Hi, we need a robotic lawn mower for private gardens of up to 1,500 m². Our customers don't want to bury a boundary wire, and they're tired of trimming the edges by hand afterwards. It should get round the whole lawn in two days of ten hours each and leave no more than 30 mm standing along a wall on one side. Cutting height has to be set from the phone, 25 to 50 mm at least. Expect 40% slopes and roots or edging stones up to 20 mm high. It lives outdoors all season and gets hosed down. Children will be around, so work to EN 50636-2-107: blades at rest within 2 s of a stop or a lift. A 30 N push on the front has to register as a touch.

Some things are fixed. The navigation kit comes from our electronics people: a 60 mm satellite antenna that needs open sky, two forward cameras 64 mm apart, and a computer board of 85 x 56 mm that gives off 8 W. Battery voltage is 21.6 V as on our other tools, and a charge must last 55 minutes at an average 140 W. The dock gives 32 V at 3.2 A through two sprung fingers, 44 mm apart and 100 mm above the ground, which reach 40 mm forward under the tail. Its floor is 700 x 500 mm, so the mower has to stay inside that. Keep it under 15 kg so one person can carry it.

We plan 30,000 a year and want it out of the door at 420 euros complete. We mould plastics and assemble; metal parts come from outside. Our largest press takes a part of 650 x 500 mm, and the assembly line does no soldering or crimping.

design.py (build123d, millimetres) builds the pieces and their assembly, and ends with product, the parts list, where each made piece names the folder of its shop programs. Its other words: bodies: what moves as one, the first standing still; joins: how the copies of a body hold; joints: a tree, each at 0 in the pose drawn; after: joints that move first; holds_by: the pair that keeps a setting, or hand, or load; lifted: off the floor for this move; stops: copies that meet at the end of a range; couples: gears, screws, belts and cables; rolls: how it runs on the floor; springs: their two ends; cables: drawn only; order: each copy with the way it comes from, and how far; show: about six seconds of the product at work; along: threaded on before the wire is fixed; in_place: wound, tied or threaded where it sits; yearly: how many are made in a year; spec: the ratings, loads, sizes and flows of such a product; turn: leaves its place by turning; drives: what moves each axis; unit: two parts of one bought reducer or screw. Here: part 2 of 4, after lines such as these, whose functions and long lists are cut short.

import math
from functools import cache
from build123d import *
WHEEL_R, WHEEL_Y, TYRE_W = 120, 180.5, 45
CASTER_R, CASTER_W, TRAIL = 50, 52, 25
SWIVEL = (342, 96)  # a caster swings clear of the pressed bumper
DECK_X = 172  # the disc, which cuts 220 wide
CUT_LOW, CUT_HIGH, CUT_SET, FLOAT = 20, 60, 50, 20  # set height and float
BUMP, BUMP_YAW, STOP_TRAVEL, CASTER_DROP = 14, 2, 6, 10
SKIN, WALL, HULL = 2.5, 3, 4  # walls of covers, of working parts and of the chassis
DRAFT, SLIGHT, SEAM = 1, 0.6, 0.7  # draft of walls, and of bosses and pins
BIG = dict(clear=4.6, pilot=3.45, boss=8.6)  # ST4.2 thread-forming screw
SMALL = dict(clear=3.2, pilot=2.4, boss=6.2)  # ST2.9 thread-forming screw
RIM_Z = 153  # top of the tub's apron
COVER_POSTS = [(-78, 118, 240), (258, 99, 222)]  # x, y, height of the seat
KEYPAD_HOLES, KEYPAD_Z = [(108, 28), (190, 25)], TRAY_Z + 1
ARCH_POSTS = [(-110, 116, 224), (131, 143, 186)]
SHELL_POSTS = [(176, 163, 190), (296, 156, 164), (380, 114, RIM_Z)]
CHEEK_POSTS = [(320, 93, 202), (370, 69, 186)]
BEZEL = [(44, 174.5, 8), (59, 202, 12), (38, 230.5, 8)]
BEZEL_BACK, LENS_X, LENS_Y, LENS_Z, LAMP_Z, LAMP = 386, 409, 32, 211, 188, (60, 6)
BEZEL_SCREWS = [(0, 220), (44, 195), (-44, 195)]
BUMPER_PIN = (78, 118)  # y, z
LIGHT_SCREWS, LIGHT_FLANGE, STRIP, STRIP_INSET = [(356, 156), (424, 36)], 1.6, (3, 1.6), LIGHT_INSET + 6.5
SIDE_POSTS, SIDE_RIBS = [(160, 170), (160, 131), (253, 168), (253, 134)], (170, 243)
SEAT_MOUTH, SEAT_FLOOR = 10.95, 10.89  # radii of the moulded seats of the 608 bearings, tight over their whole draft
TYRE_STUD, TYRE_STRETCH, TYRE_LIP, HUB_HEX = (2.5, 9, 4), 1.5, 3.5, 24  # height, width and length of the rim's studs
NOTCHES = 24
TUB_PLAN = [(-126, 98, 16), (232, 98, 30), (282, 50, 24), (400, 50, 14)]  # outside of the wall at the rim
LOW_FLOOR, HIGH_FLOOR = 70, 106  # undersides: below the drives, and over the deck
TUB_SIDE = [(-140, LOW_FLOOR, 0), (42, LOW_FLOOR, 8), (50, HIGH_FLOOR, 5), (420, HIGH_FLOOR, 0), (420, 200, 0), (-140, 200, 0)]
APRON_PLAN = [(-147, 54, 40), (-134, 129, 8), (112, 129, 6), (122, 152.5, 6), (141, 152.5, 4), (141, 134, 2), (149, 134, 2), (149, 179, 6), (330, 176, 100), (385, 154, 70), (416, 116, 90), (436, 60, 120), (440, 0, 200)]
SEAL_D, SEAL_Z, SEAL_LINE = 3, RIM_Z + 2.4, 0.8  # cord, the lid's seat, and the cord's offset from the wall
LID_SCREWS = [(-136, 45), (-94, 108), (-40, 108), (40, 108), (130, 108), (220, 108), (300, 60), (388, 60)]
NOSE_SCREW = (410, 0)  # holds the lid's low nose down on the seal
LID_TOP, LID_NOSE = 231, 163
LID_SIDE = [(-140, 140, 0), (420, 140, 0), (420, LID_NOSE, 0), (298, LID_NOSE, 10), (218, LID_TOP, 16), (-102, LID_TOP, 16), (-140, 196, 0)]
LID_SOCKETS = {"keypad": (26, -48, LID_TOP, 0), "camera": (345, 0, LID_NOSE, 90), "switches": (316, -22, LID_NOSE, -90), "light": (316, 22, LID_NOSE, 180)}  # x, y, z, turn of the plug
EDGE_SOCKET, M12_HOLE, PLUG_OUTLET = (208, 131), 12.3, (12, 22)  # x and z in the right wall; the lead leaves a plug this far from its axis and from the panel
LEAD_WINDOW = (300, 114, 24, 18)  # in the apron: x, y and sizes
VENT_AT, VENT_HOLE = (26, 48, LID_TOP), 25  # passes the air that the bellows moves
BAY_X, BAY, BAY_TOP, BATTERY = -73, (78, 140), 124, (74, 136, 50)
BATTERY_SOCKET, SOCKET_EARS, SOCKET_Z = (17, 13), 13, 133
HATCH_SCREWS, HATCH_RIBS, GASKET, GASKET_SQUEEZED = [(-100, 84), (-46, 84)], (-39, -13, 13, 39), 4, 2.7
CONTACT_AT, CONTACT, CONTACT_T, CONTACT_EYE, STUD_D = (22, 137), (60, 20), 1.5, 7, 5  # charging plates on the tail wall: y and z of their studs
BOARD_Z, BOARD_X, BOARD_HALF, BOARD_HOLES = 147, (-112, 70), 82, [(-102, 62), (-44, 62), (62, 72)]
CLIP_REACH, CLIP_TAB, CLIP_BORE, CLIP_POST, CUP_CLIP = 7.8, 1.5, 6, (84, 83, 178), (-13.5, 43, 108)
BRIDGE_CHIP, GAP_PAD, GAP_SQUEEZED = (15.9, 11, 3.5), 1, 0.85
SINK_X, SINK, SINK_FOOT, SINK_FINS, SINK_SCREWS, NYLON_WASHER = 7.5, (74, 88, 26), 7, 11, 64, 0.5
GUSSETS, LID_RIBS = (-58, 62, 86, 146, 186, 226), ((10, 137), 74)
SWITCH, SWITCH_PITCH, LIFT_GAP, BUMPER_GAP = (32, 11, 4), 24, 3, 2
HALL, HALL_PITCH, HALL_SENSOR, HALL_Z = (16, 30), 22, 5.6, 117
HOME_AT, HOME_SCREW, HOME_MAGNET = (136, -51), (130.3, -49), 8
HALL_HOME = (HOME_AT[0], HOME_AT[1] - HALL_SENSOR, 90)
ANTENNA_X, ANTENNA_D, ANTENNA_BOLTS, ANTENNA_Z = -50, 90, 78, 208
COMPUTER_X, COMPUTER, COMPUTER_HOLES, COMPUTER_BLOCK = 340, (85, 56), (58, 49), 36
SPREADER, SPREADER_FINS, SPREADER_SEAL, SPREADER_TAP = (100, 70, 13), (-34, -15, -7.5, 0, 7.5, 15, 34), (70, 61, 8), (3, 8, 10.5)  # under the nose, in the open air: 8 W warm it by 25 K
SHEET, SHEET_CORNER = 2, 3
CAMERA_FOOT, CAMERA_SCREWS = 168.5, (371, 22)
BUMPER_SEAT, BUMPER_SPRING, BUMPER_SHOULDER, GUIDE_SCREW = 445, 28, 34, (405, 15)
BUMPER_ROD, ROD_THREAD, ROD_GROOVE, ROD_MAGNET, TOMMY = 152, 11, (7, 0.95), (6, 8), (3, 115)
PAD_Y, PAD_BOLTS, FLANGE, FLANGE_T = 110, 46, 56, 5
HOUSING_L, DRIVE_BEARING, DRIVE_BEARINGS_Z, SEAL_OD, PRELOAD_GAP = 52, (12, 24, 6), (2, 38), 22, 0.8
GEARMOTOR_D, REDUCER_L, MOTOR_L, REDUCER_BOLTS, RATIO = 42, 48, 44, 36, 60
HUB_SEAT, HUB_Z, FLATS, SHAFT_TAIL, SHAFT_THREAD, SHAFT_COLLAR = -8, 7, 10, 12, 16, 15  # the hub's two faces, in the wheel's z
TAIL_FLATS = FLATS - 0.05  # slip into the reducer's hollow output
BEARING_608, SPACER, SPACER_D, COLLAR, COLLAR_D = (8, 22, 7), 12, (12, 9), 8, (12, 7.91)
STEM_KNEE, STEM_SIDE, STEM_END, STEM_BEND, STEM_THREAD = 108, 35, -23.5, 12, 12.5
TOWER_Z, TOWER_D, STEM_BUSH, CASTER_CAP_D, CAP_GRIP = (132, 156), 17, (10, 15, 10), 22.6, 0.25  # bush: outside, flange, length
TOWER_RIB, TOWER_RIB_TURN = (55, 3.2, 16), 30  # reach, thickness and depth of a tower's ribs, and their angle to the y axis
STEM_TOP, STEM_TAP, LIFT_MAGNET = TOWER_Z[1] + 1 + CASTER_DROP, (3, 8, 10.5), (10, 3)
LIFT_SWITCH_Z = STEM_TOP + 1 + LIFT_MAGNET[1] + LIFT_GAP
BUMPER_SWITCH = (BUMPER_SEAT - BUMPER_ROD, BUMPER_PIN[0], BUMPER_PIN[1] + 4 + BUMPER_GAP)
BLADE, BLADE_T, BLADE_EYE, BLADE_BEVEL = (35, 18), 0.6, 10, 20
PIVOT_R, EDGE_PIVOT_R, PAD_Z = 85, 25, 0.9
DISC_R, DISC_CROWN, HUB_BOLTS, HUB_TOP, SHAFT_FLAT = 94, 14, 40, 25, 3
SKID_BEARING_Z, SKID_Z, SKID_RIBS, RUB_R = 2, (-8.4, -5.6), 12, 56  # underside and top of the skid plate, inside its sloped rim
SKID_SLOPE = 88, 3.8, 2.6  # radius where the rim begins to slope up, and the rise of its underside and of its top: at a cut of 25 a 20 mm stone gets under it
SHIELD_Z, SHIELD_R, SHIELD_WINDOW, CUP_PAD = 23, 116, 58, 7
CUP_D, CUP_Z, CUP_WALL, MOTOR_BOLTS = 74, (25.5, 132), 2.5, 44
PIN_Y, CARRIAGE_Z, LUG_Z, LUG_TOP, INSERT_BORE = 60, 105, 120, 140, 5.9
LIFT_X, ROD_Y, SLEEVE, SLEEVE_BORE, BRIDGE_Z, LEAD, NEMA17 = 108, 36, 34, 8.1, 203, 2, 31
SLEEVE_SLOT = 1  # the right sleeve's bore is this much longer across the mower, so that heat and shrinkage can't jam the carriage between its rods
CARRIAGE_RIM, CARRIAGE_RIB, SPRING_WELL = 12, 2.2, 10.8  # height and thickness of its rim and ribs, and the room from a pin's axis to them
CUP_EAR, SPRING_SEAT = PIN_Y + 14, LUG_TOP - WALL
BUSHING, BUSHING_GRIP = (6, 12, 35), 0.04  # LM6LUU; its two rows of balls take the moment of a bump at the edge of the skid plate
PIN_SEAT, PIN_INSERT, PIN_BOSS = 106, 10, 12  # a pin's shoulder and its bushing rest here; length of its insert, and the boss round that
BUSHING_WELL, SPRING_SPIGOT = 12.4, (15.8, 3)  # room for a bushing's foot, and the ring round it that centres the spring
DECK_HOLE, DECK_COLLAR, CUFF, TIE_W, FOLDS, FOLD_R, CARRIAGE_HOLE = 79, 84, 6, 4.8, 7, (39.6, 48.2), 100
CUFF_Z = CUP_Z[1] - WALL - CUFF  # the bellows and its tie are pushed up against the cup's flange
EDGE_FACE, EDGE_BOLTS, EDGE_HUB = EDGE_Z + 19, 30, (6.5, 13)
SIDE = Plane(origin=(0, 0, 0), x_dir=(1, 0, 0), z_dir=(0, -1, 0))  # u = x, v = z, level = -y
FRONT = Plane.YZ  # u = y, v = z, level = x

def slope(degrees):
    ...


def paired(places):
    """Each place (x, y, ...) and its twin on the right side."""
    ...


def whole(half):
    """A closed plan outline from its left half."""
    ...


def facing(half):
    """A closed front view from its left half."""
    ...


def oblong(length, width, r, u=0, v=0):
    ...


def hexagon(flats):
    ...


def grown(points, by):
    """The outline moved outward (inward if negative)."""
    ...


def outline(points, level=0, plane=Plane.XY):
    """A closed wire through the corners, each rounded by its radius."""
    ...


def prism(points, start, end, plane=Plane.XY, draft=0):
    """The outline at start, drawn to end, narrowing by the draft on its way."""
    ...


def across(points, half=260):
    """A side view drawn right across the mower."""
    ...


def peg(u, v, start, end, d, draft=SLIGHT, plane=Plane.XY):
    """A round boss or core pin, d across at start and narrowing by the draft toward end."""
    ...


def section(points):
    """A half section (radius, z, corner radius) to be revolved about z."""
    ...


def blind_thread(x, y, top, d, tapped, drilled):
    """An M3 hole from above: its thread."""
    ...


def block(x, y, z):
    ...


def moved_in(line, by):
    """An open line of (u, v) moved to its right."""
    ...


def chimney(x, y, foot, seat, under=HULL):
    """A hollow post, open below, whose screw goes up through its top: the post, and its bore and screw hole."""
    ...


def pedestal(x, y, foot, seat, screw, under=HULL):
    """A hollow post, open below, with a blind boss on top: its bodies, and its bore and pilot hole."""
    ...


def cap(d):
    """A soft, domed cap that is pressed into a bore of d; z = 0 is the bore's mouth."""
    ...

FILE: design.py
# ---------------------------------------------------------------- caster wheel
def make_caster_half():
    """Half of a caster wheel; z = 0 is the weld between the two."""
    side = CASTER_W / 2
    with BuildPart() as half:
        revolve(section([(13, 0), (13.8, side - 2.6, 1), (29, side - 5, 15), (CASTER_R - 4, side - 12, 8), (CASTER_R - 3, 0), (CASTER_R, 0), (CASTER_R - 1, side - 10, 11), (29.5, side - 2.4, 18),
                         (CASTER_CAP_D / 2, side), (CASTER_CAP_D / 2, side - 3), (SEAT_MOUTH, SPACER / 2 + BEARING_608[2]), (SEAT_FLOOR, SPACER / 2), (9.8, SPACER / 2), (9.7, 0)]), Axis.Z)
        with PolarLocations(0, NOTCHES):
            add(prism(oblong(10, 3.5, 1, CASTER_R + 3.4), 4, side, draft=-2), mode=Mode.SUBTRACT)
    return half.part


# ---------------------------------------------------------------- chassis
PADS = [Plane((0, side * PAD_Y, WHEEL_R), x_dir=(1, 0, 0), z_dir=(0, side, 0)) for side in (-1, 1)]
LEAN = Vector(math.cos(math.radians(DRAFT)), 0, math.sin(math.radians(DRAFT)))  # square to the tub's drafted wall
CONTACTS = [Plane((TUB_PLAN[0][0] + (RIM_Z - z) * slope(DRAFT), y, z), x_dir=(LEAN.Z, 0, -LEAN.X), z_dir=LEAN) for _, y, z in paired([(0, *CONTACT_AT)])]  # +z into the tub, +x down
EDGE_PANEL = Plane((EDGE_SOCKET[0], (RIM_Z - EDGE_SOCKET[1]) * slope(DRAFT) - TUB_PLAN[0][1], EDGE_SOCKET[1]), x_dir=(1, 0, 0), z_dir=(0, -LEAN.X, -LEAN.Z))  # +z out of it
CONTACT_PLAN = oblong(*CONTACT, 3, CONTACT[0] / 2 - CONTACT_EYE)


def square(pitch, other=None):
    return [(a * pitch / 2, b * (other or pitch) / 2) for a in (-1, 1) for b in (-1, 1)]


def circle(d, count, start=0):
    return [(d / 2 * math.cos(t), d / 2 * math.sin(t)) for t in (math.radians(start + 360 * k / count) for k in range(count))]


def band(plan, inner, outer, start, end):
    """A low rib that follows an outline between two offsets."""
    return prism(grown(plan, outer), start, end) - prism(grown(plan, inner), start, end)


def lid_screws():
    return [*paired(LID_SCREWS), NOSE_SCREW]


def hall_screws(x, y, turn=0):
    return [(x + u, y + v) for u, v in circle(HALL_PITCH, 2, 90 + turn)]


def guide_screws():
    return paired([(GUIDE_SCREW[0], BUMPER_PIN[0] + side * GUIDE_SCREW[1]) for side in (1, -1)])


def switch_screws(x, y, turn=0):
    return [(x + u, y + v) for u, v in circle(SWITCH_PITCH, 2, turn)]


def bumper_switch_screws():
    return [spot for x, y, _ in paired([BUMPER_SWITCH]) for spot in switch_screws(x, y, 90)]


def lift_switch_screws():
    return [spot for x, y in paired([SWIVEL])[::-1] for spot in switch_screws(x, y, 90)]


def computer_screws():
    return [(COMPUTER_X + x, y) for x, y in square(*COMPUTER_HOLES)]


def basin(depth):
    return prism(grown(whole(TUB_PLAN), -depth), RIM_Z, 60, draft=DRAFT) & across(grown(TUB_SIDE, -depth))


def battery_bay(depth):
    return prism(oblong(BAY[0] + 2 * depth, BAY[1] + 2 * depth, 3 + depth, BAY_X), LOW_FLOOR, BAY_TOP + depth, draft=DRAFT)


def boss(x, y, root, top, screw, floor=None):
    """A screw boss from root to top, and its pilot hole, which ends at floor."""
    return [peg(x, y, top, root, screw["boss"], -SLIGHT)], [peg(x, y, top, root if floor is None else floor, screw["pilot"], SLIGHT)]


def gusset(x, side):
    """A web between the tub's wall and its apron."""
    wall, under = TUB_PLAN[0][1] - 1.5, RIM_Z - HULL
    web = prism([(side * wall, under, 0), (side * (wall + 30), under, 0), (side * wall, under - 34, 0)], x - 2, x + 2, FRONT)
    return web & prism(oblong(2.6, 400, 0, x), under, under - 35, draft=SLIGHT)


def guide_web(x, y):
    """Backs a post of a bumper guide against a knock."""
    z, under = BUMPER_PIN[1], RIM_Z - HULL
    return across([(x, under, 0), (x - 30, under, 0), (x - 5, z + 3, 0), (x, z + 3, 0)]) & prism(oblong(70, 2.8, 0, x, y), under, z, draft=SLIGHT)


def caster_tower():
    """About the left swivel's axis: a sleeve through the apron, with a seat for a bush at each end. Two crossed ribs stay it to the tub's wall and run out on the apron."""
    (foot, top), (od, _, length), (reach, thick, deep), under, r = TOWER_Z, STEM_BUSH, TOWER_RIB, RIM_Z - HULL, TOWER_D / 2
    rib = across([(-reach, under, 0), (reach, under, 0), (r + 3, under - deep, 0), (-reach, under - deep, 0)]) & prism(oblong(3 * reach, thick, 0), under, foot, draft=SLIGHT)
    body = peg(0, 0, under, foot, TOWER_D + 0.6, DRAFT) + peg(0, 0, RIM_Z, top, TOWER_D, DRAFT) + [rib.rotate(Axis.Z, 90 + turn) for turn in (TOWER_RIB_TURN, -TOWER_RIB_TURN)]
    return body, peg(0, 0, foot, top, od, 0)  # reamed H7, as ISO 3547 asks: the bushes come oversize, and keep their play on the stem


def socket_hole(length=0.3):
    return peg(0, 0, -HULL - 0.3, length, M12_HOLE, -1.6, EDGE_PANEL)


def stud_hole(wall):
    return peg(0, 0, HULL + 0.3, -0.3, STUD_D + 0.2, -1.6, wall)


def make_tub():
    plan, apron, under, deck, low = whole(TUB_PLAN), whole(APRON_PLAN), RIM_Z - HULL, HIGH_FLOOR + HULL, LOW_FLOOR + HULL
    posts = [chimney(x, y, RIM_Z, z) for x, y, z in paired(COVER_POSTS + ARCH_POSTS + SHELL_POSTS[:2])]
    features = [([post], cuts) for post, cuts in posts]
    features += [([], [peg(x, y, under, RIM_Z, BIG["clear"], 0)]) for x, y, _ in paired(SHELL_POSTS[2:])]
    features += [pedestal(x, y, RIM_Z, z, SMALL) for x, y, z in paired(CHEEK_POSTS)]
    features += [pedestal(x, y, deck, BOARD_Z, SMALL) for x, y in paired(BOARD_HOLES[2:])] + [pedestal(x, y, deck, z, SMALL) for x, y, z in paired([CLIP_POST])]
    features += [boss(x, y, BAY_TOP + HULL, BOARD_Z, SMALL) for x, y in paired(BOARD_HOLES[:2])]
    features += [boss(x, y, deck, HALL_Z, SMALL, HIGH_FLOOR + 2.2) for x, y in hall_screws(*HALL_HOME)]
    features += [boss(x, y, RIM_Z, LIFT_SWITCH_Z, SMALL) for x, y in lift_switch_screws()]
    features += [boss(x, y, under, BUMPER_SWITCH[2] + SWITCH[2], SMALL) for x, y in bumper_switch_screws()]
    features += [boss(BAY_X + x, 0, BAY_TOP + HULL, SOCKET_Z, SMALL, BAY_TOP) for x in (SOCKET_EARS, -SOCKET_EARS)]
    features += [([], [peg(x, y, HIGH_FLOOR, deck, 3.4, 0)]) for x, y in computer_screws()]
    features += [([peg(x, y, under, RIM_Z - 12, BIG["boss"]), peg(x, y, RIM_Z, SEAL_Z, BIG["boss"], 0)], [peg(x, y, SEAL_Z, RIM_Z - 12, BIG["pilot"], SLIGHT)]) for x, y in lid_screws()]
    features += [([peg(x, y, RIM_Z, under + 12, BIG["boss"])], [peg(x, y, under, under + 12, BIG["pilot"], SLIGHT)]) for x, y in paired(SIDE_POSTS)]
    features += [([peg(x, y, RIM_Z, under + 8, SMALL["boss"])], [peg(x, y, under, under + 8, SMALL["pilot"], SLIGHT)]) for x, y in paired(LIGHT_SCREWS)]
    features += [([peg(x, y, low, LOW_FLOOR + 14.5, BIG["boss"])], [peg(x, y, LOW_FLOOR, LOW_FLOOR + 12.2, BIG["pilot"], SLIGHT)]) for x, y in paired(HATCH_SCREWS)]
    features += [boss(x, y, under, BUMPER_PIN[1] + 1.5, BIG, under + 0.5) for x, y in guide_screws()]
    features += [([peg(LIFT_X, y, CUT_LOW + CARRIAGE_Z, deck, 13.5, -SLIGHT)], [peg(LIFT_X, y, deck, CUT_LOW + CARRIAGE_Z, 8.04, -SLIGHT), peg(LIFT_X, y, HIGH_FLOOR, deck, 4.4, 0),
                  peg(LIFT_X, y, HIGH_FLOOR, HIGH_FLOOR + 2.4, 9, 45)]) for y in (ROD_Y, -ROD_Y)]  # sockets for the guide rods, countersunk below
    tower, bush_seat = caster_tower()
    features += [([tower.rotate(Axis.Z, 180 * (y < 0)).translate((x, y, 0))], [bush_seat.translate((x, y, 0))]) for x, y in paired([SWIVEL])]
    with BuildPart() as tub:
        add(basin(0))
        add(prism(apron, RIM_Z, under, draft=DRAFT))
        add([band(plan, -HULL, -1.2, RIM_Z, SEAL_Z), band(plan, 2.8, 4.6, RIM_Z, SEAL_Z)])  # lips of the seal's groove
        add((prism(grown(apron, -0.3), RIM_Z, RIM_Z + 3.5, draft=DRAFT) - prism(grown(apron, -2.4), RIM_Z, RIM_Z + 3.5, draft=-DRAFT)) & prism(oblong(200, 400, 0, 400), RIM_Z, RIM_Z + 5, draft=DRAFT))  # dark band over the light guide
        add([*(gusset(x, side) for x in GUSSETS for side in (1, -1)), *(guide_web(x, y) for x, y in guide_screws())])
        for pad in PADS:
            add([peg(0, 0, 0, -14, 52, -DRAFT, pad), *(peg(u, v, 0, -14, BIG["boss"], -DRAFT, pad) for u, v in square(PAD_BOLTS))])
            add([pad.location * prism(oblong(60, 2.2, 0), 0, -14, draft=-DRAFT).rotate(Axis.Z, turn) for turn in (45, -45)])
        add(basin(HULL) - battery_bay(HULL), mode=Mode.SUBTRACT)
        add(battery_bay(0), mode=Mode.SUBTRACT)
        add(peg(DECK_X, 0, deck, deck + CUFF, DECK_COLLAR + 0.1))
        add([prism(oblong(54, 2.4, 0, 78), deck, deck + 5, draft=DRAFT).rotate(Axis.Z, turn).translate((DECK_X, 0, 0)) & basin(1) for turn in (0, 45, 90, 135, -45, -90)])  # ribs round the deck opening
        add([peg(DECK_X, 0, deck + CUFF, HIGH_FLOOR, DECK_HOLE, -DRAFT), prism(oblong(COMPUTER_BLOCK + 2, COMPUTER_BLOCK + 2, 3, COMPUTER_X), HIGH_FLOOR, deck)], mode=Mode.SUBTRACT)
        add(band(oblong(*SPREADER_SEAL, COMPUTER_X), -1.35, 1.35, HIGH_FLOOR, HIGH_FLOOR + 1.55), mode=Mode.SUBTRACT)  # groove for an O-ring 77 x 2
        add([prism(oblong(2.4, 62, 0, x, side * 140), RIM_Z, RIM_Z + 8, draft=DRAFT) for x, _ in SIDE_POSTS[::2] for side in (1, -1)])
        add([body for bodies, _ in features for body in bodies])
        add([cut for _, cuts in features for cut in cuts], mode=Mode.SUBTRACT)
        for pad in PADS:
            add([peg(0, 0, 0, -18, GEARMOTOR_D + 1.6, 0.6, pad), *(peg(u, v, 0, -12.5, BIG["pilot"], SLIGHT, pad) for u, v in square(PAD_BOLTS))], mode=Mode.SUBTRACT)
            add((drive_window(pad) & block((-40, 40), (-140, 140), (under - 0.5, RIM_Z))) - prism(grown(plan, 0.2), 140, RIM_Z), mode=Mode.SUBTRACT)
        for wall in CONTACTS:  # a frame that keeps each plate from turning, its stud's hole and a seat for an O-ring 5 x 1.5
            add(wall.location * (prism(grown(CONTACT_PLAN, 1.8), 0.5, -1, draft=4) - prism(grown(CONTACT_PLAN, 0.1), 0.5, -1, draft=-4)))
            add([stud_hole(wall), peg(0, 0, 1.15, -0.3, 8.9, -3, wall)], mode=Mode.SUBTRACT)
        add([prism(grown(oblong(*BATTERY_SOCKET, 1, BAY_X), 0.3), BAY_TOP, BAY_TOP + HULL), socket_hole()], mode=Mode.SUBTRACT)
        add([prism(oblong(length, width, 5, x, y), RIM_Z, under, draft=-DRAFT) for x, y, length, width in paired([LEAD_WINDOW])], mode=Mode.SUBTRACT)
    return tub.part


def drive_window(pad, by=0):
    """The room under the apron from which a drive goes in; it opens outward by the draft."""
    side, start = pad.z_dir.Y, TUB_PLAN[0][1] - 2.5
    rise = RIM_Z - HULL - WHEEL_R
    return prism(grown(oblong(62, 2 * rise, 0, 0, WHEEL_R), by), -side * start, -side * (start + 110), SIDE, -0.7)


def dome(depth):
    return prism(grown(whole(TUB_PLAN), -depth), SEAL_Z, 240, draft=2) & across(grown(LID_SIDE, -depth))


def make_lid():
    plan, roof_z, nose_z = whole(TUB_PLAN), LID_TOP - HULL, LID_NOSE - HULL
    features = [boss(ANTENNA_X + x, y, roof_z, ANTENNA_Z + 1.6, SMALL) for x, y in circle(ANTENNA_BOLTS, 3)]
    features += [([peg(x, y, CAMERA_FOOT, LID_NOSE, 7, -SLIGHT), peg(x, y, nose_z, nose_z - 2, 7, 0)], [peg(x, y, CAMERA_FOOT, nose_z, SMALL["pilot"], SLIGHT)]) for x, y in paired([CAMERA_SCREWS])]
    with BuildPart() as lid:
        add([dome(0), prism(grown(plan, 5.5), SEAL_Z, SEAL_Z + HULL, draft=DRAFT)])
        add([peg(x, y, SEAL_Z, SEAL_Z + HULL, 12, DRAFT) for x, y in lid_screws()])
        add(dome(HULL), mode=Mode.SUBTRACT)
        ribs = [*(oblong(2.4, 200, 0, x) for x in LID_RIBS[0]), *(oblong(320, 2.4, 0, 55, y) for y in (LID_RIBS[1], -LID_RIBS[1]))]
        add([prism(rib, LID_TOP, roof_z - 6, draft=DRAFT) & dome(1) for rib in ribs])
        add([body for bodies, _ in features for body in bodies])
        add([cut for _, cuts in features for cut in cuts], mode=Mode.SUBTRACT)
        add([peg(x, y, SEAL_Z, SEAL_Z + HULL, BIG["clear"], 0) for x, y in lid_screws()], mode=Mode.SUBTRACT)
        add([peg(x, y, z - HULL, z, M12_HOLE, 0) for x, y, z, _ in LID_SOCKETS.values()] + [peg(*VENT_AT, LID_TOP - HULL, VENT_HOLE, 0)], mode=Mode.SUBTRACT)
    return lid.part


def make_hatch():
    face = LOW_FLOOR - GASKET_SQUEEZED
    with BuildPart() as hatch:
        add(prism(oblong(BAY[0] + 16, 2 * HATCH_SCREWS[0][1] + 14, 8, BAY_X), face, face - HULL, draft=DRAFT))
        add([prism(oblong(2.6, 2 * HATCH_SCREWS[0][1] + 6, 0, BAY_X + x), face - HULL, face - HULL - 12, draft=DRAFT) for x in HATCH_RIBS])  # keep it flat on the gasket
        add([peg(x, y, face, LOW_FLOOR, 9, 0) for x, y in paired(HATCH_SCREWS)])  # stops that set the gasket's squeeze
        add([prism(oblong(BAY[0] - 6, 2, 0, BAY_X, y), face, LOW_FLOOR + 1, draft=DRAFT) for y in (-54, -18, 18, 54)])  # ribs under the battery
        add(prism(oblong(BAY[0] - 0.6, BAY[1] - 0.6, 5, BAY_X), face, LOW_FLOOR + 4, draft=DRAFT) - prism(oblong(BATTERY[0] + 0.3, BATTERY[1] + 0.3, 4, BAY_X), face, LOW_FLOOR + 4, draft=-DRAFT))  # lip that centres it
        add([peg(x, y, face - HULL, LOW_FLOOR, BIG["clear"], 0) for x, y in paired(HATCH_SCREWS)], mode=Mode.SUBTRACT)
    return hatch.part


GASKET_PLAN = oblong(BAY[0] + 14, BAY[1] + 14, 9), oblong(BAY[0] - 0.6, BAY[1] - 0.6, 5)
PAD_PLAN, PAD_T = oblong(BATTERY[0] - 8, 30, 3), 4


def make_hatch_gasket():
    with BuildPart() as gasket:
        extrude(Face(outline(GASKET_PLAN[0]), [outline(GASKET_PLAN[1])]), GASKET)
    return gasket.part


def make_battery_pad():
    with BuildPart() as pad:
        extrude(Face(outline(PAD_PLAN)), PAD_T)
    return pad.part


def make_charging_plate():
    """About its clinched stud; z = 0 is the face that the dock's sprung contact meets."""
    with BuildPart() as plate:
        extrude(Face(outline(CONTACT_PLAN)), CONTACT_T)
        Hole(STUD_D / 2)
    return plate.part


def folded(flat_length, rise, t=SHEET):
    """The section of a sheet that lies on z = 0 up to u = flat_length and there turns up, inside radius t."""
    return [(flat_length, 0, 2 * t), (flat_length, rise, 0), (flat_length - t, rise, 0), (flat_length - t, t, t)]


def spreader_section():
    """(y, z) corners of the spreader's extrusion, from its top face down: thin fins, and two thick ones for the screws."""
    _, width, high = SPREADER
    fins = sorted([*((y, 1) for y in SPREADER_FINS), *((y, 3.6) for y in (COMPUTER_HOLES[1] / 2, -COMPUTER_HOLES[1] / 2))])
    return [(width / 2, 0), (-width / 2, 0), *((y + u, z) for y, half in fins for u, z in ((-half, -HULL), (0.3 - half, -high), (half - 0.3, -high), (half, -HULL)))]


def make_spreader():
    with BuildPart() as spreader:
        add(prism([(u, v, 0) for u, v in spreader_section()], -SPREADER[0] / 2, SPREADER[0] / 2, FRONT))
        add([blind_thread(x, y, 0, *SPREADER_TAP) for x, y in square(*COMPUTER_HOLES)], mode=Mode.SUBTRACT)
    return spreader.part


BRACKET_HALF, BRACKET_FOOT, BRACKET_LEADS, BRACKET_HOLE = 32, 22, 200, 20  # half the foot's width, its length, and the height and size of the hole that the cameras' plug passes


def bracket_holes():
    """(y, z, diameter) in the camera bracket's plate."""
    return [*((y, z, SMALL["clear"]) for y, z in BEZEL_SCREWS), *((y, LENS_Z + z, 2.2) for y in (LENS_Y, -LENS_Y) for z in (6, -6)), (0, BRACKET_LEADS, BRACKET_HOLE)]


def bracket_plate():
    (y0, z0, _), *rest = BEZEL
    return [(BRACKET_HALF, z0 + 1, 1.5), (y0, z0 + 1, 6), *rest]


def make_camera_bracket():
    back, neck = BEZEL_BACK - SHEET, CAMERA_FOOT + 2 * SHEET + 1
    with BuildPart() as bracket:
        extrude(Face(outline(facing([(BRACKET_HALF, neck, 0), *bracket_plate()]), back, FRONT)), SHEET, dir=(1, 0, 0))
        foot = [(BEZEL_BACK - BRACKET_FOOT, 0, 0), *folded(BEZEL_BACK, neck - CAMERA_FOOT), (BEZEL_BACK - BRACKET_FOOT, SHEET, 0)]
        add(across([(u, CAMERA_FOOT + v, r) for u, v, r in foot]) & prism(oblong(2 * BRACKET_FOOT, 2 * BRACKET_HALF, SHEET_CORNER, BEZEL_BACK), CAMERA_FOOT - 1, neck + 1))
        add([peg(y, z, back, BEZEL_BACK, d, 0, FRONT) for y, z, d in bracket_holes()], mode=Mode.SUBTRACT)
        add([peg(x, y, CAMERA_FOOT, CAMERA_FOOT + SHEET, SMALL["clear"], 0) for x, y in paired([CAMERA_SCREWS])], mode=Mode.SUBTRACT)
    return bracket.part


GUIDE_SEAT = BUMPER_SEAT - BUMPER_SPRING


def guide_holes(reach=3):
    return [peg(u, GUIDE_SCREW[0] - GUIDE_SEAT, 2, -reach, BIG["clear"], 0, SIDE) for u in (GUIDE_SCREW[1], -GUIDE_SCREW[1])]


def make_bumper_guide():
    """Along z, which points forward; z = 0 is the spring's seat. The rod bears only in the waist of the bore, so it can swing."""
    tail, tip, screw = BUMPER_SHOULDER - BUMPER_SPRING, BUMPER_SPRING - BUMP, GUIDE_SCREW[0] - GUIDE_SEAT
    with BuildPart() as guide:
        revolve(section([(4.45, -tail), (7.2, -tail), (7.3, -2.5), (9, -2.5), (9, 0), (6.6, 0), (6.4, tip), (4.9, tip), (4.2, 0)]), Axis.Z)
        add(prism(oblong(2 * GUIDE_SCREW[1] + 11, 3.2, 0), 0, screw - 6, draft=SLIGHT) - prism(oblong(13, 4, 0), 0, -tail) - prism(oblong(18, 4, 0), -tail, screw - 6, draft=-DRAFT))
        add(guide_holes(), mode=Mode.SUBTRACT)
    return guide.part


TAIL_BARS, TAIL_SLOT = (7, 10, 13), (17.2, 8.3)  # where its two bars begin and end, ahead of the switch; the slot's width and height
TAIL_FLANGE = BUMPER_GAP + 4 - TAIL_SLOT[1] / 2


def tail_pocket():
    """The room over the tail guide's lower bar."""
    _, b, c = TAIL_BARS
    return prism(oblong(c - b + 1, TAIL_SLOT[0], 0, (b + c) / 2 + 0.5), -TAIL_FLANGE - TAIL_SLOT[1], 0, draft=-SLIGHT)


def make_tail_guide():
    """Under a bumper switch, whose underside is z = 0: a level slot holds the rod's tail up and lets it swing. Its bars are staggered, so it moulds without a slide."""
    (a, b, c), (wide, high), over = TAIL_BARS, TAIL_SLOT, -TAIL_FLANGE
    foot = over - high - 2.4
    with BuildPart() as guide:
        add(prism(oblong(c + 4.5, SWITCH[0], 3, (c - 4.5) / 2), 0, over))
        add(prism(oblong(c - a, wide + 5, 1, (a + c) / 2), over, foot, draft=SLIGHT))
        add([prism(oblong(a + 6, wide, 0, (a - 6) / 2), 0, over), prism(oblong(b - a + 1.3, wide, 0, (a + b) / 2 - 0.35), over, foot, draft=-SLIGHT), tail_pocket()], mode=Mode.SUBTRACT)
        add([peg(u, v, 0, over, SMALL["clear"], 0) for u, v in switch_screws(0, 0, 90)], mode=Mode.SUBTRACT)
    return guide.part


def make_bumper_rod():
    """z = 0 is the shoulder that seats on the bumper; M6 below it, and above it a groove for a DIN 6799 clip, a hole for a tommy bar and a pocket for the magnet."""
    (groove, wide), r, floor = ROD_GROOVE, ROD_MAGNET[0] / 2 + 0.05, BUMPER_ROD - ROD_MAGNET[1]
    with BuildPart() as rod:
        revolve(section([(0, -ROD_THREAD), (2.4, -ROD_THREAD), (3, 0.6 - ROD_THREAD), (3, -2), (2.3, -2), (2.3, 0), (4, 0), (4, BUMPER_SHOULDER), (groove / 2, BUMPER_SHOULDER),
                         (groove / 2, BUMPER_SHOULDER + wide), (4, BUMPER_SHOULDER + wide), (4, BUMPER_ROD - 0.5), (3.5, BUMPER_ROD), (r, BUMPER_ROD), (r, floor), (0, floor - r * slope(31))]), Axis.Z)
        add(peg(0, TOMMY[1], -5, 5, TOMMY[0], 0, FRONT), mode=Mode.SUBTRACT)
    return rod.part


# ---------------------------------------------------------------- boards
def circuit_board(plan, holes):
    with BuildPart() as board:
        extrude(plan, 1.6, dir=(0, 0, 1))
        with Locations(*holes):
            Hole(SMALL["clear"] / 2)
    return board.part


MAIN_BOARD = oblong(BOARD_X[1] - BOARD_X[0], 2 * BOARD_HALF, 4, sum(BOARD_X) / 2)
KEYPAD_BOARD = whole([(100, 34, 3), (165, 34, 3), (218, 26, 3)])
HALL_BOARD = oblong(*HALL, 2)


def sink_screws(x=0):
    return [(x + u, v) for u, v in square(SINK[0] - SINK_FOOT, SINK_SCREWS)]


def sink_section():
    """(x, z) corners of the heat sink's extrusion: two feet, the base over the chips, and the fins; the feet stand on z = 0."""
    half, under, pitch = SINK[0] / 2, BRIDGE_CHIP[2] + GAP_SQUEEZED - NYLON_WASHER, (SINK[0] - 2 * SINK_FOOT - 4) / (SINK_FINS - 1)
    top = under + 4
    fins = [((k - (SINK_FINS - 1) / 2) * pitch + u, z) for k in range(SINK_FINS) for u, z in ((-1, top), (-0.6, SINK[2]), (0.6, SINK[2]), (1, top))]
    return [(SINK_FOOT - half, under), (SINK_FOOT - half, 0), (-half, 0), (-half, top), *fins, (half, top), (half, 0), (half - SINK_FOOT, 0), (half - SINK_FOOT, under)]


def make_heat_sink():
    with BuildPart() as sink:
        add(across([(u, v, 0) for u, v in sink_section()], SINK[1] / 2))
        with Locations(*sink_screws()):
            Hole(1.5)  # M3
    return sink.part


def make_main_board():
    return circuit_board(Face(outline(MAIN_BOARD)), paired(BOARD_HOLES) + sink_screws(SINK_X))


def make_keypad_board():
    return circuit_board(Face(outline(KEYPAD_BOARD)), paired(KEYPAD_HOLES))


def make_hall_board():
    return circuit_board(Face(outline(HALL_BOARD)), hall_screws(0, 0))


def make_antenna_board():
    return circuit_board(Face(Wire.make_circle(ANTENNA_D / 2)), circle(ANTENNA_BOLTS, 3))


# ---------------------------------------------------------------- drives and casters
def housing_casting():
    """The drive housing as it leaves the die: cored through, with stock in its bore."""
    with BuildPart() as housing:
        add(prism(oblong(FLANGE, FLANGE, 5), 0, FLANGE_T, draft=2))
        revolve(section([(0, FLANGE_T), (14.9, FLANGE_T), (14.2, HOUSING_L, 0.8), (0, HOUSING_L)]), Axis.Z)
        with PolarLocations(0, 4, 45):
            add(prism([(13, FLANGE_T, 0), (23, FLANGE_T, 0), (13, 34, 0)], -2, 2, SIDE) & prism([(-1.5, FLANGE_T, 0), (1.5, FLANGE_T, 0), (0.8, 35, 0), (-0.8, 35, 0)], 0, 30, FRONT))
        add(peg(0, 0, 0, HOUSING_L, DRIVE_BEARING[1] - 0.6, 1.3), mode=Mode.SUBTRACT)
        revolve(section([(22.6, 0), (25.4, 0), (25.3, 1.55), (22.7, 1.55)]), Axis.Z, mode=Mode.SUBTRACT)  # groove for an O-ring 46 x 2
        add([peg(u, v, 0, FLANGE_T, 5, 2) for u, v in square(PAD_BOLTS)], mode=Mode.SUBTRACT)
        add([peg(u, v, 0, FLANGE_T, 3.6, 2) for u, v in circle(REDUCER_BOLTS, 4)], mode=Mode.SUBTRACT)
    return housing.part


def housing_bore():
    """(diameter, z) along the bore: two 6901 bearings slide in an H7 seat, with a wave washer behind them; then a lip seal 12 x 22 x 5."""
    od, shoulder = DRIVE_BEARING[1] + 0.02, DRIVE_BEARINGS_Z[1] + DRIVE_BEARING[2] + PRELOAD_GAP
    return [(od + 1, 0), (od, 0.5), (od, shoulder), (SEAL_OD, shoulder), (SEAL_OD, HOUSING_L)]


def make_drive_housing():
    with BuildPart() as housing:
        add(housing_casting())
        revolve(section([(0, 0), *((d / 2, z) for d, z in housing_bore()), (0, HOUSING_L)]), Axis.Z, mode=Mode.SUBTRACT)
    return housing.part


WHEEL_Z = WHEEL_Y - PAD_Y
SHAFT_SHOULDER = WHEEL_Z + HUB_Z - 0.1  # the washer nips the rim by 0.1, then seats on steel
SHAFT_END, WHEEL_HUB_L = SHAFT_SHOULDER + SHAFT_THREAD, HUB_Z - WALL - HUB_SEAT

def make_wheel_shaft():
    r, inner, outer = DRIVE_BEARING[0] / 2, DRIVE_BEARINGS_Z[0] + DRIVE_BEARING[2], DRIVE_BEARINGS_Z[1]
    with BuildPart() as shaft:
        revolve(section([(0, -SHAFT_TAIL), (r - 0.5, -SHAFT_TAIL), (r, 0.5 - SHAFT_TAIL), (r, inner), (SHAFT_COLLAR / 2, inner), (SHAFT_COLLAR / 2, outer), (r, outer), (r, SHAFT_SHOULDER - 0.5),
                         (r - 0.5, SHAFT_SHOULDER), (3.1, SHAFT_SHOULDER), (3.1, SHAFT_SHOULDER + 2), (4, SHAFT_SHOULDER + 2), (4, SHAFT_END - 0.8), (3.2, SHAFT_END), (0, SHAFT_END)]), Axis.Z)  # M8 for the wheel nut
        for flats, z in ((TAIL_FLATS, (-SHAFT_TAIL, 0)), (FLATS, (WHEEL_Z + HUB_SEAT, SHAFT_END))):
            add([block((-8, 8), y, z) for y in ((flats / 2, 8), (-8, -flats / 2))], mode=Mode.SUBTRACT)
    return shaft.part


def hub_bore(start, end):
    return peg(0, 0, start, end, DRIVE_BEARING[0] + 0.06, 0) & block((-7, 7), (-FLATS / 2 - 0.04, FLATS / 2 + 0.04), (start, end))


def make_wheel_hub():
    """Takes the torque from the shaft's flats, which would crush plastic, to the rim's hexagon."""
    with BuildPart() as hub:
        extrude(Face(outline(hexagon(HUB_HEX))), WHEEL_HUB_L, dir=(0, 0, 1))
        add(hub_bore(0, WHEEL_HUB_L), mode=Mode.SUBTRACT)
    return hub.part


def stem_corners():
    return [Vector(0, 0, STEM_TOP), Vector(0, 0, STEM_KNEE), Vector(0, STEM_SIDE, STEM_KNEE), Vector(-TRAIL, STEM_SIDE, CASTER_R), Vector(-TRAIL, STEM_END, CASTER_R)]


def make_caster_stem():
    """Bent from 8 mm rod: M8 on the axle, and M3 in the top for the lift magnet."""
    with BuildPart() as stem:
        with BuildLine() as path:
            FilletPolyline(*stem_corners(), radius=STEM_BEND)
        with BuildSketch(Plane.XY.offset(STEM_TOP)):
            Circle(4)
        sweep(path=path.line)
        add(blind_thread(0, 0, STEM_TOP, *STEM_TAP), mode=Mode.SUBTRACT)
    return stem.part


def tube(od, bore, length):
    with BuildPart() as part:
        Cylinder(od / 2, length, align=(Align.CENTER, Align.CENTER, Align.MIN))
        Hole(bore / 2)
    return part.part


def make_stem_collar():
    return tube(*COLLAR_D, COLLAR)


def make_bearing_spacer():
    return tube(*SPACER_D, SPACER)


def make_caster_cap():
    return cap(CASTER_CAP_D)


# ---------------------------------------------------------------- height mechanism and deck
def sleeve_slot():
    """Outline of the right sleeve's bore, about its rod: two flats that guide, and ends that stand clear."""
    u, v, corner = SLEEVE_BORE / 2, (SLEEVE_BORE + SLEEVE_SLOT) / 2, 2
    return whole([(-u, v - corner, 0), (corner - u, v, 0), (u - corner, v, 0), (u, v - corner, 0)])


def sleeve_bores():
    ends = CARRIAGE_Z, CARRIAGE_Z + SLEEVE
    return [peg(LIFT_X, ROD_Y, *ends, SLEEVE_BORE, 0), prism(sleeve_slot(), *ends).translate((LIFT_X, -ROD_Y, 0))]


def pin_boss():
    """Hangs under the carriage: the floor of a bushing's well, and the boss for its pin's insert, rounded at the root."""
    foot, root, r, pad = PIN_SEAT - PIN_INSERT, PIN_SEAT - WALL, PIN_BOSS / 2, BUSHING_WELL / 2 + WALL
    return Solid.revolve(section([(0, foot), (r - (root - foot) * slope(DRAFT), foot), (r, root, WALL / 2), (pad - (CARRIAGE_Z - root) * slope(DRAFT), root), (pad, CARRIAGE_Z), (0, CARRIAGE_Z)]), 360, Axis.Z)


def make_carriage():
    """Ribs tie each sleeve to the rim, which runs on round the pins, so that the deck hangs level."""
    top, clear, keeper = CARRIAGE_Z + WALL, CARRIAGE_HOLE, CARRIAGE_Z + 1 + HOME_MAGNET
    brim, ear = top + CARRIAGE_RIM, SPRING_WELL + CARRIAGE_RIB
    plan = whole([(LIFT_X - 14, 46, 8), (146, PIN_Y + ear, 30), (DECK_X + ear, PIN_Y + ear, 8)])
    ribs = [rib for side in (1, -1) for rib in (oblong(60, CARRIAGE_RIB, 0, LIFT_X, side * ROD_Y), oblong(CARRIAGE_RIB, 20, 0, LIFT_X, side * (ROD_Y + 10)))]
    ribs.append(oblong(CARRIAGE_RIB, 160, 0, DECK_X - SPRING_WELL - CARRIAGE_RIB / 2))
    with BuildPart() as carriage:
        add(prism(plan, CARRIAGE_Z, brim, draft=DRAFT))
        ring = peg(DECK_X, 0, top, brim, clear + 2 * CARRIAGE_RIB, DRAFT) & block((LIFT_X, DECK_X - SPRING_WELL - 1), (-PIN_Y, PIN_Y), (top, brim))
        add(prism(grown(plan, -CARRIAGE_RIB), top, brim, draft=-DRAFT) - ring - [prism(rib, top, brim, draft=SLIGHT) for rib in ribs], mode=Mode.SUBTRACT)
        add([peg(LIFT_X, y, top, CARRIAGE_Z + SLEEVE, 14) for y in (ROD_Y, -ROD_Y)])
        for y in (PIN_Y, -PIN_Y):
            add([peg(DECK_X, y, top, top + SPRING_SPIGOT[1], SPRING_SPIGOT[0]), pin_boss().translate((DECK_X, y, 0))])
            add([peg(DECK_X, y, PIN_SEAT, brim, BUSHING_WELL, -SLIGHT), peg(DECK_X, y, PIN_SEAT - PIN_INSERT, PIN_SEAT, INSERT_BORE, 0)], mode=Mode.SUBTRACT)
        add([peg(*HOME_AT, top, keeper, 11), peg(*HOME_SCREW, top, keeper, SMALL["boss"])])
        add(peg(DECK_X, 0, CARRIAGE_Z, brim, clear, -DRAFT), mode=Mode.SUBTRACT)
        add(sleeve_bores(), mode=Mode.SUBTRACT)
        add([peg(LIFT_X, y, CARRIAGE_Z, top, d, 0) for y, d in ((0, 10.4), (8, 3.2), (-8, 3.2))], mode=Mode.SUBTRACT)
        add([peg(*HOME_AT, CARRIAGE_Z + 1, keeper, 6.1, -SLIGHT), peg(*HOME_SCREW, keeper, CARRIAGE_Z, SMALL["pilot"])], mode=Mode.SUBTRACT)  # a screw and washer keep the home magnet in its pocket
    return carriage.part


def make_bridge():
    """Joins the tops of the guide rods and carries the lift motor; z = 0 is its underside."""
    stop = CUT_HIGH + CARRIAGE_Z + SLEEVE - BRIDGE_Z
    with BuildPart() as bridge:
        add(prism(whole([(-22, 24, 4), (-9, ROD_Y + 9, 6), (9, ROD_Y + 9, 6), (22, 24, 4)]), 0, WALL))
        add([peg(0, y, 0, stop, 13.5, DRAFT) for y in (ROD_Y, -ROD_Y)])
        add([peg(0, y, 0, stop, 8.05, -SLIGHT) for y in (ROD_Y, -ROD_Y)], mode=Mode.SUBTRACT)
        with Locations((0, 0, WALL)):
            Hole(11.2, WALL)
            with GridLocations(NEMA17, NEMA17, 2, 2):  # NEMA 17 face
                Hole(1.7, WALL)
            with GridLocations(0, 2 * ROD_Y, 1, 2):
                Hole(2.25, WALL)
    return bridge.part


def cup_radius(z):
    return CUP_D / 2 + (z - CUP_Z[0]) * slope(DRAFT)


def cup_casting():
    """The motor cup as it leaves the die. It takes the motor's heat to the draught of the disc: 25 W warm it by 30 K."""
    floor, top = CUP_Z
    with BuildPart() as cup:
        add(peg(0, 0, floor, top, CUP_D, -DRAFT))
        fillet(cup.faces().sort_by(Axis.Z)[0].edges(), 1.5)
        add(prism(whole([(-28, 22, 0), (-15, CUP_EAR, 4), (15, CUP_EAR, 4), (28, 22, 0)]), top, top - WALL, draft=1.5))
        for y in (PIN_Y, -PIN_Y):  # a hood for each spring, and in it the boss for the bushing
            add(peg(0, y, top, LUG_TOP, 26, 3))
            add(peg(0, y, top - WALL, SPRING_SEAT, 21.4, 4), mode=Mode.SUBTRACT)
            add(peg(0, y, SPRING_SEAT, LUG_Z, 16, 1.6))
        add([peg(x, y, SHIELD_Z + 0.1, floor, CUP_PAD, -4) for x, y in circle(MOTOR_BOLTS, 4, 45)])  # the motor's screws seat on these, and nip the shield by 0.1
        revolve(section([(0, floor), (11.05, floor), (11.35, floor + WALL), (CUP_D / 2 - CUP_WALL, floor + WALL, 1.5), (cup_radius(top) - CUP_WALL, top), (0, top)]), Axis.Z, mode=Mode.SUBTRACT)
        revolve(section([(25.65, floor + WALL), (27.9, floor + WALL), (27.72, floor + WALL - 1.15), (25.83, floor + WALL - 1.15)]), Axis.Z, mode=Mode.SUBTRACT)  # groove for an O-ring 52 x 1.5
        add([peg(0, y, LUG_TOP, LUG_Z, BUSHING[1] - 0.6, 2.2) for y in (PIN_Y, -PIN_Y)], mode=Mode.SUBTRACT)
    return cup.part


def cup_holes():
    """(x, y, diameter) of what is drilled through the casting: reamed seats for the bushings, the motor's screws, and M3 for the cable clip."""
    return [*((0, y, BUSHING[1] - BUSHING_GRIP) for y in (PIN_Y, -PIN_Y)), *((x, y, 4.5) for x, y in circle(MOTOR_BOLTS, 4, 45)), (*CUP_CLIP[:2], 3)]


def make_motor_cup():
    with BuildPart() as cup:
        add(cup_casting())
        add([peg(x, y, SHIELD_Z, LUG_TOP, d, 0) for x, y, d in cup_holes()], mode=Mode.SUBTRACT)
    return cup.part


BELLOWS_L = CUT_SET + CUFF_Z + CUFF - HIGH_FLOOR - HULL


def bellows_line(out):
    """(radius, z, bend) along the bellows' inside, or with out = 1 its outside; the wall is 1 thick."""
    (root, crest), start, end = FOLD_R, CUFF + 1.5, BELLOWS_L - CUFF - 1.5
    folds = [(crest if k % 2 else root, start + (end - start) * k / (2 * FOLDS)) for k in range(1, 2 * FOLDS)]
    neck = cup_radius(CUFF_Z) + 0.4
    line = [(DECK_COLLAR / 2 + 0.4, 0), (DECK_COLLAR / 2 + 0.4, start), *folds, (neck, end), (neck, BELLOWS_L)]
    bends = [0, 0.8, *(0.8 + (out - 0.5) * (1 if k % 2 else -1) for k in range(1, 2 * FOLDS)), 0.8, 0]
    return [(*p, r) for p, r in zip(moved_in(line, out - 0.5), bends)]


def make_bellows():
    """Seals the cup to the tub's floor without rubbing; z = 0 is that floor. Drawn as moulded, in the middle of its 60 mm of travel, which takes 2.5 N each way."""
    with BuildPart() as bellows:
        revolve(section(bellows_line(0) + bellows_line(1)[::-1]), Axis.Z)
    return bellows.part


def shield_mouth(by=0):
    """The front of the shield's skirt is cut back, so that grass reaches the blades upright."""
    return across(grown([(62, -10, 0), (84, 10, 10), (140, 10, 0), (140, -10, 0)], by), 130)


def make_shield():
    top, r = SHIELD_Z + SKIN, SHIELD_R
    with BuildPart() as shield:
        revolve(section([(11, SHIELD_Z), (11, top), (r - 14, top, 12), (r - 0.4, 10, 10), (r, -4), (r - SKIN, -4), (r - 2.9, 9, 7.5), (r - 15.1, SHIELD_Z, 9.5)]), Axis.Z)
        with PolarLocations(0, 8, 22.5):
            add(prism(oblong(66, 1.6, 0, 69), SHIELD_Z, SHIELD_Z - 4, draft=DRAFT))
        add(shield_mouth(), mode=Mode.SUBTRACT)
        tongues = [prism(oblong(20, 14, 4, MOTOR_BOLTS / 2 + 4), SHIELD_Z, top).rotate(Axis.Z, 45 + 90 * k) for k in range(4)]
        add(peg(0, 0, SHIELD_Z, top, SHIELD_WINDOW, 0) - tongues, mode=Mode.SUBTRACT)  # bares the cup's floor to the air
        with Locations((0, 0, top)), PolarLocations(MOTOR_BOLTS / 2, 4, 45):
            Hole(CUP_PAD / 2 + 0.25, SKIN)
    return shield.part


def flatted(start, end, play=0.0, draft=0):
    """An 8 mm motor shaft with its flat, or the bore for one."""
    return peg(0, 0, start, end, 8 + play, draft) & prism(oblong(10, 12, 0, SHAFT_FLAT + play / 2 - 5), start, end, draft=draft)


def make_disc():
    top = PAD_Z + WALL
    with BuildPart() as disc:
        revolve(section([(7.1, DISC_CROWN - WALL), (7.1, DISC_CROWN), (36, DISC_CROWN, 20), (72, top, 17), (DISC_R - 2.4, top, 1), (DISC_R - 2.2, top + 5), (DISC_R - 0.2, top + 5), (DISC_R, PAD_Z),
                         (71.6, PAD_Z, 20), (35.6, DISC_CROWN - WALL, 17)]), Axis.Z)
        add([peg(x, y, top, PAD_Z + 8.5, 9.6, DRAFT) for x, y in circle(2 * PIVOT_R, 3)])
        add([peg(x, y, PAD_Z, PAD_Z + 8.5, 5, 0) for x, y in circle(2 * PIVOT_R, 3)], mode=Mode.SUBTRACT)
        with Locations((0, 0, DISC_CROWN)), PolarLocations(HUB_BOLTS / 2, 3, 60):
            Hole(2.25, WALL)
    return disc.part


HUB_FOOT, HUB_PLAY = SKID_BEARING_Z + BEARING_608[2], 0.06
SKID_BRIM, SKID_LIP_R = HUB_FOOT + 1.2, 10


def hub_casting():
    """The disc hub as it leaves the die, cored through for the broach."""
    foot, top = HUB_FOOT, DISC_CROWN + 5.5
    with BuildPart() as hub:
        revolve(section([(0, foot), (6, foot), (6.1, DISC_CROWN - WALL), (6.9, DISC_CROWN - WALL), (7, DISC_CROWN), (25.5, DISC_CROWN), (25.4, top, 0.8), (7.5, top, 1), (7.3, HUB_TOP), (0, HUB_TOP)]), Axis.Z)
        add(peg(-0.5, 0, foot, HUB_TOP, 6.8, 2), mode=Mode.SUBTRACT)
    return hub.part


def make_disc_hub():
    with BuildPart() as hub:
        add(hub_casting())
        add(flatted(HUB_FOOT, HUB_TOP, HUB_PLAY), mode=Mode.SUBTRACT)
        with Locations((0, 0, HUB_TOP)), PolarLocations(HUB_BOLTS / 2, 3, 60):
            Hole(2)  # M4
    return hub.part


def skid_moulding(lip):
    """The skid plate, with these (radius, z) corners from the mouth of its bearing's seat to its brim."""
    (under, top), seat, (bend, lift, rise) = SKID_Z, SKID_BEARING_Z, SKID_SLOPE
    with BuildPart() as plate:
        revolve(section([(9.5, seat), (SEAT_FLOOR, seat), (SEAT_MOUTH, HUB_FOOT), *lip, (13.2, SKID_BRIM), (13.5, 0.2, 1), (50, top, 30), (bend, top), (DISC_R + 1, top + rise), (DISC_R + 1, under + lift, 0.8), (bend, under), (49.8, under, 32), (9.5, -2)]), Axis.Z)
        rib = [(12.5, -1, 0), (50, top - 1, 0), (PIVOT_R - 6, top - 1, 0), (PIVOT_R - 6, top + 0.6, 0), (RUB_R, -2, 0), (RUB_R, 2.4, 0), (40, 6.5, 0), (12.5, 6.5, 0)]
        with PolarLocations(0, SKID_RIBS, 180 / SKID_RIBS):
            add(prism(rib, -2, 2, SIDE) & prism([(-1.1, under, 0), (1.1, under, 0), (0.9, 7, 0), (-0.9, 7, 0)], 0, DISC_R, FRONT))
        revolve(section([(RUB_R - 1.1, top - 1), (RUB_R + 1.1, top - 1), (RUB_R + 0.9, 3.6, 0.7), (RUB_R - 0.9, 3.6, 0.7)]), Axis.Z)
        with Locations((0, 0, top + rise)), PolarLocations(PIVOT_R, 3):
            Hole(5.5, top + rise - under + 1)  # for the driver at the blade screws
    return plate.part


def make_skid_plate():
    """Ribbed, so that it lifts the deck without bending; under a harder knock its ring meets the smooth disc before its rim meets the blade screws.

    A lip, heat-staked over the outer ring, keeps it on its bearing; the ground's push goes through the shoulder
    """
    return skid_moulding([(SKID_LIP_R, HUB_FOOT), (SKID_LIP_R, SKID_BRIM)])


def make_edge_disc():
    foot, top = EDGE_HUB
    with BuildPart() as disc:
        revolve(section([(0, foot - 2.5), (6.6, foot - 2.5), (6.7, PAD_Z), (EDGE_PIVOT_R + 8, PAD_Z), (EDGE_PIVOT_R + 8, PAD_Z + SKIN), (9.2, PAD_Z + SKIN), (9, foot), (7, foot), (6.9, top), (0, top)]), Axis.Z)
        add([peg(x, y, PAD_Z + SKIN, PAD_Z + 8.5, 9.6, DRAFT) for x, y in circle(2 * EDGE_PIVOT_R, 3)])
        add([peg(x, y, PAD_Z, PAD_Z + 8.5, 5, 0) for x, y in circle(2 * EDGE_PIVOT_R, 3)], mode=Mode.SUBTRACT)
        add(flatted(top, foot - 2.5, 0.02, -SLIGHT), mode=Mode.SUBTRACT)
    return disc.part


BLADE_PLAN, BLADE_HOLE = oblong(*BLADE, 0.5, BLADE[0] / 2 - BLADE_EYE), 5.8


def make_blade():
    """About its pivot; both long edges are ground."""
    run, edge = BLADE_T / slope(BLADE_BEVEL), BLADE[1] / 2
    with BuildPart() as blade:
        extrude(Face(outline(BLADE_PLAN)), BLADE_T)
        add(prism([(-edge, 0, 0), (edge, 0, 0), (edge - run, BLADE_T, 0), (run - edge, BLADE_T, 0)], -20, 30, FRONT), mode=Mode.INTERSECT)
        Hole(BLADE_HOLE / 2)
    return blade.part


# ---------------------------------------------------------------- bought parts
def turned(points):
    with BuildPart() as part:
        revolve(section(points), Axis.Z)
    return part.part


def headed(profile, drive):
    """A screw from its half section, with a socket of that size in its head."""
    top = max(p[1] for p in profile)
    with BuildPart() as screw:
        revolve(section(profile), Axis.Z)
        with BuildSketch(Plane.XY.offset(top)):
            RegularPolygon(drive / 2, 6, major_radius=False)
        extrude(amount=-0.45 * drive, mode=Mode.SUBTRACT)
    return screw.part


@cache
def tapping(d, length):
    r, high = 0.95 * d, 0.83 * d
    return headed([(0, -length), (0.1 * d, -length), (d / 2, 0.8 * d - length), (d / 2, 0), (r, 0), (r, 0.58 * high), (0.65 * r, high), (0, high)], 0.7 * d)


@cache
def machine_screw(d, length, head, high, crown):
    return headed([(0, -length), (0.38 * d, -length), (d / 2, 0.12 * d - length), (d / 2, 0), (head / 2, 0), (head / 2, high * crown), (head * (0.2 + 0.28 * crown), high), (0, high)], 0.6 * d)


def cap_screw(d, length):
    return machine_screw(d, length, 1.5 * d + 1, d, 0.9)


def button_screw(d, length):
    return machine_screw(d, length, 1.9 * d, 0.55 * d, 0.3)


def flanged_screw(d, length):
    return headed([(0, -length), (0.38 * d, -length), (d / 2, 0.12 * d - length), (d / 2, 0), (1.18 * d, 0), (1.18 * d, 0.2 * d), (0.9 * d, 0.2 * d), (0.5 * d, 0.55 * d), (0, 0.55 * d)], 0.6 * d)


def countersunk_screw(d, length):
    head = 2.24 * d
    return headed([(0, -length), (0.4 * d, -length), (d / 2, 0.1 * d - length), (d / 2, (d - head) / 2), (head / 2, 0), (0, 0)], 0.6 * d)


def shoulder_screw(d, shoulder, thread, length, head, high):
    """z = 0 is where the shoulder seats."""
    return headed([(0, -length), (thread / 2, -length), (thread / 2, 0), (d / 2, 0), (d / 2, shoulder), (head / 2, shoulder), (head / 2, shoulder + high, 0.4), (0, shoulder + high)], 0.6 * thread)


def nut(d, flats, high, collar=0):
    with BuildPart() as part:
        with BuildSketch():
            RegularPolygon(flats / 2, 6, major_radius=False)
        extrude(amount=high)
        edge = 0.12 * high
        revolve(section([(d / 2, 0), (flats / 2, 0), (0.58 * flats, edge), (0.58 * flats, high - edge), (flats / 2, high), (d / 2, high)]), Axis.Z, mode=Mode.INTERSECT)
        if collar:
            revolve(section([(d / 2, high), (0.47 * flats, high), (0.4 * flats, high + collar), (d / 2, high + collar)]), Axis.Z)
    return part.part


def bearing(bore, od, width):
    race, rim = bore / 2 + 0.16 * (od - bore), od / 2 - 0.14 * (od - bore)
    outer = [(race + 0.2, 0.3), (rim, 0.3), (rim, 0), (od / 2 - 0.3, 0), (od / 2, 0.3), (od / 2, width - 0.3), (od / 2 - 0.3, width), (rim, width), (rim, width - 0.3), (race + 0.2, width - 0.3)]
    return tube(2 * race, bore, width), turned(outer)


def lip_seal(bore, od, width):
    return turned([(od / 2, 0), (od / 2, width), (bore / 2 + 1.2, width), (bore / 2 - 0.15, width / 2), (bore / 2 + 1.2, width / 2 - 1), (bore / 2 + 2, width - 1.6), (od / 2 - 1.6, width - 1.6), (od / 2 - 1.6, 0)])


def drilled(part, holes):
    with BuildPart() as unit:
        add(part)
        add(holes, mode=Mode.SUBTRACT)
    return unit.part


def tapped(places, d, start, end):
    return [peg(u, v, start, end, d, 0) for u, v in places]


def threads(places, d, pitch, start, end, male=False):
    return [{"male": male, "d": d, "pitch": pitch, "from": [u, v, start], "to": [u, v, end]} for u, v in places]


def gearmotor():
    r, joint, tail = GEARMOTOR_D / 2, -REDUCER_L, -REDUCER_L - MOTOR_L
    case = turned([(9, 2), (11.98, 2), (11.98, 0), (r, 0), (r, joint), (4.5, joint), (4.5, joint + 4), (16, joint + 4), (16, -15), (9, -15)])
    output = turned([(0, 1.5), (8.95, 1.5), (8.95, -15.1), (15.6, -15.1), (15.6, joint + 4.5), (4.3, joint + 4.5), (4.3, joint + 14), (0, joint + 14)])
    socket = [peg(0, 0, 0, 2, 12.05, 0), peg(0, 0, 0, -SHAFT_TAIL - 0.5, 12.05, 0) & block((-7, 7), (-FLATS / 2 - 0.03, FLATS / 2 + 0.03), (-20, 0))]
    stator = turned([(2.55, joint), (r, joint), (r, tail, 2), (0, tail), (0, tail + 2), (2.55, tail + 2), (2.55, tail + 8), (10.4, tail + 8), (10.4, joint - 6), (2.55, joint - 6)])
    rotor = turned([(0, tail + 2.1), (2.5, tail + 2.1), (2.5, tail + 8.1), (10, tail + 8.1), (10, joint - 6.1), (2.5, joint - 6.1), (2.5, joint + 5), (4, joint + 5), (4, joint + 13.5), (0, joint + 13.5)])
    return drilled(case, tapped(circle(REDUCER_BOLTS, 4), 3, 0, -8)), drilled(output, socket), stator, rotor


def cutter_motor(d, length, pilot, bolts, thread, flat, end):
    """Stator and rotor; z = 0 is the face, and the shaft points down to end, with a flat from flat and M4 in its tip."""
    gap = 0.27 * d
    stator = turned([(4.05, -2), (pilot / 2, -2), (pilot / 2, 0), (d / 2, 0), (d / 2, length, 3), (0, length), (0, length - 2), (4.05, length - 2), (4.05, length - 8), (gap + 0.4, length - 8), (gap + 0.4, 9), (4.05, 9)])
    rotor = turned([(0, flat), (4, flat), (4, 9.1), (gap, 9.1), (gap, length - 8.1), (4, length - 8.1), (4, length - 2.1), (0, length - 2.1)]) + flatted(flat, end)
    return drilled(stator, tapped(circle(bolts, 4, 45), thread, 0, 8)), drilled(rotor, tapped([(0, 0)], 4, end, end + 10))


def lift_actuator():
    """Stepper, its lead screw and the flanged nut; z = 0 is the motor's face, and the seat of the nut's flange."""
    stator = prism(oblong(42.3, 42.3, 5), 0, 20) + peg(0, 0, 0, -2, 22, 0)
    screw = turned([(0, -86), (4, -86, 0.8), (4, 3.1), (10, 3.1), (10, 16.9), (0, 16.9)])
    flanged = turned([(4.05, -11), (5.1, -11), (5.1, 0), (11, 0), (11, 4), (4.05, 4)])
    return drilled(stator, [peg(0, 0, -2, 3, 8.1, 0), peg(0, 0, 3, 17, 20.6, 0), *tapped(square(NEMA17), 3, 0, 4.5)]), screw, drilled(flanged, tapped(circle(16, 2, 90), 3, 0, 4))


def computer():
    """z = 0 is the tub's floor, through which its thermal block reaches the spreader."""
    with BuildPart() as module:
        add(prism(oblong(*COMPUTER, 3), 4, 5.6))
        add([prism(oblong(COMPUTER_BLOCK, COMPUTER_BLOCK, 2), GAP_SQUEEZED - HULL, 4), *(peg(u, v, 0, 4, 6, 0) for u, v in square(*COMPUTER_HOLES))])  # thermal block and spacers
        add([prism(oblong(40, 32, 1), 5.6, 9), prism(oblong(8, 24, 0, 37), 5.6, 12), prism(oblong(8, 30, 0, -37), 5.6, 12)])  # shield can and sockets
        with Locations(*square(*COMPUTER_HOLES)):
            Hole(1.6)
    return module.part


def camera():
    reach = LENS_X - BEZEL_BACK - 0.3
    lens = turned([(0, 12), (7, 12), (7, reach), (5, reach), (4.5, reach - 1.2), (0, reach - 0.4)])
    return drilled(prism(oblong(18, 18, 2), 0, 12) + lens, tapped([(0, 6), (0, -6)], 2, 0, 6))


def grommet(bores, wall, hole):
    """Drawn free: its hole squeezes it onto the leads."""
    r = hole / 2 + 0.4
    body = turned([(0, 1.6), (r + 1.6, 1.6, 0.7), (r + 1.6, 0), (r, 0), (r, -wall), (r + 0.6, -wall), (r - 0.8, -wall - 2), (0, -wall - 2)])
    return drilled(body, [peg(x, y, 2, -wall - 3, d, 0) for x, y, d in bores]) if bores else body
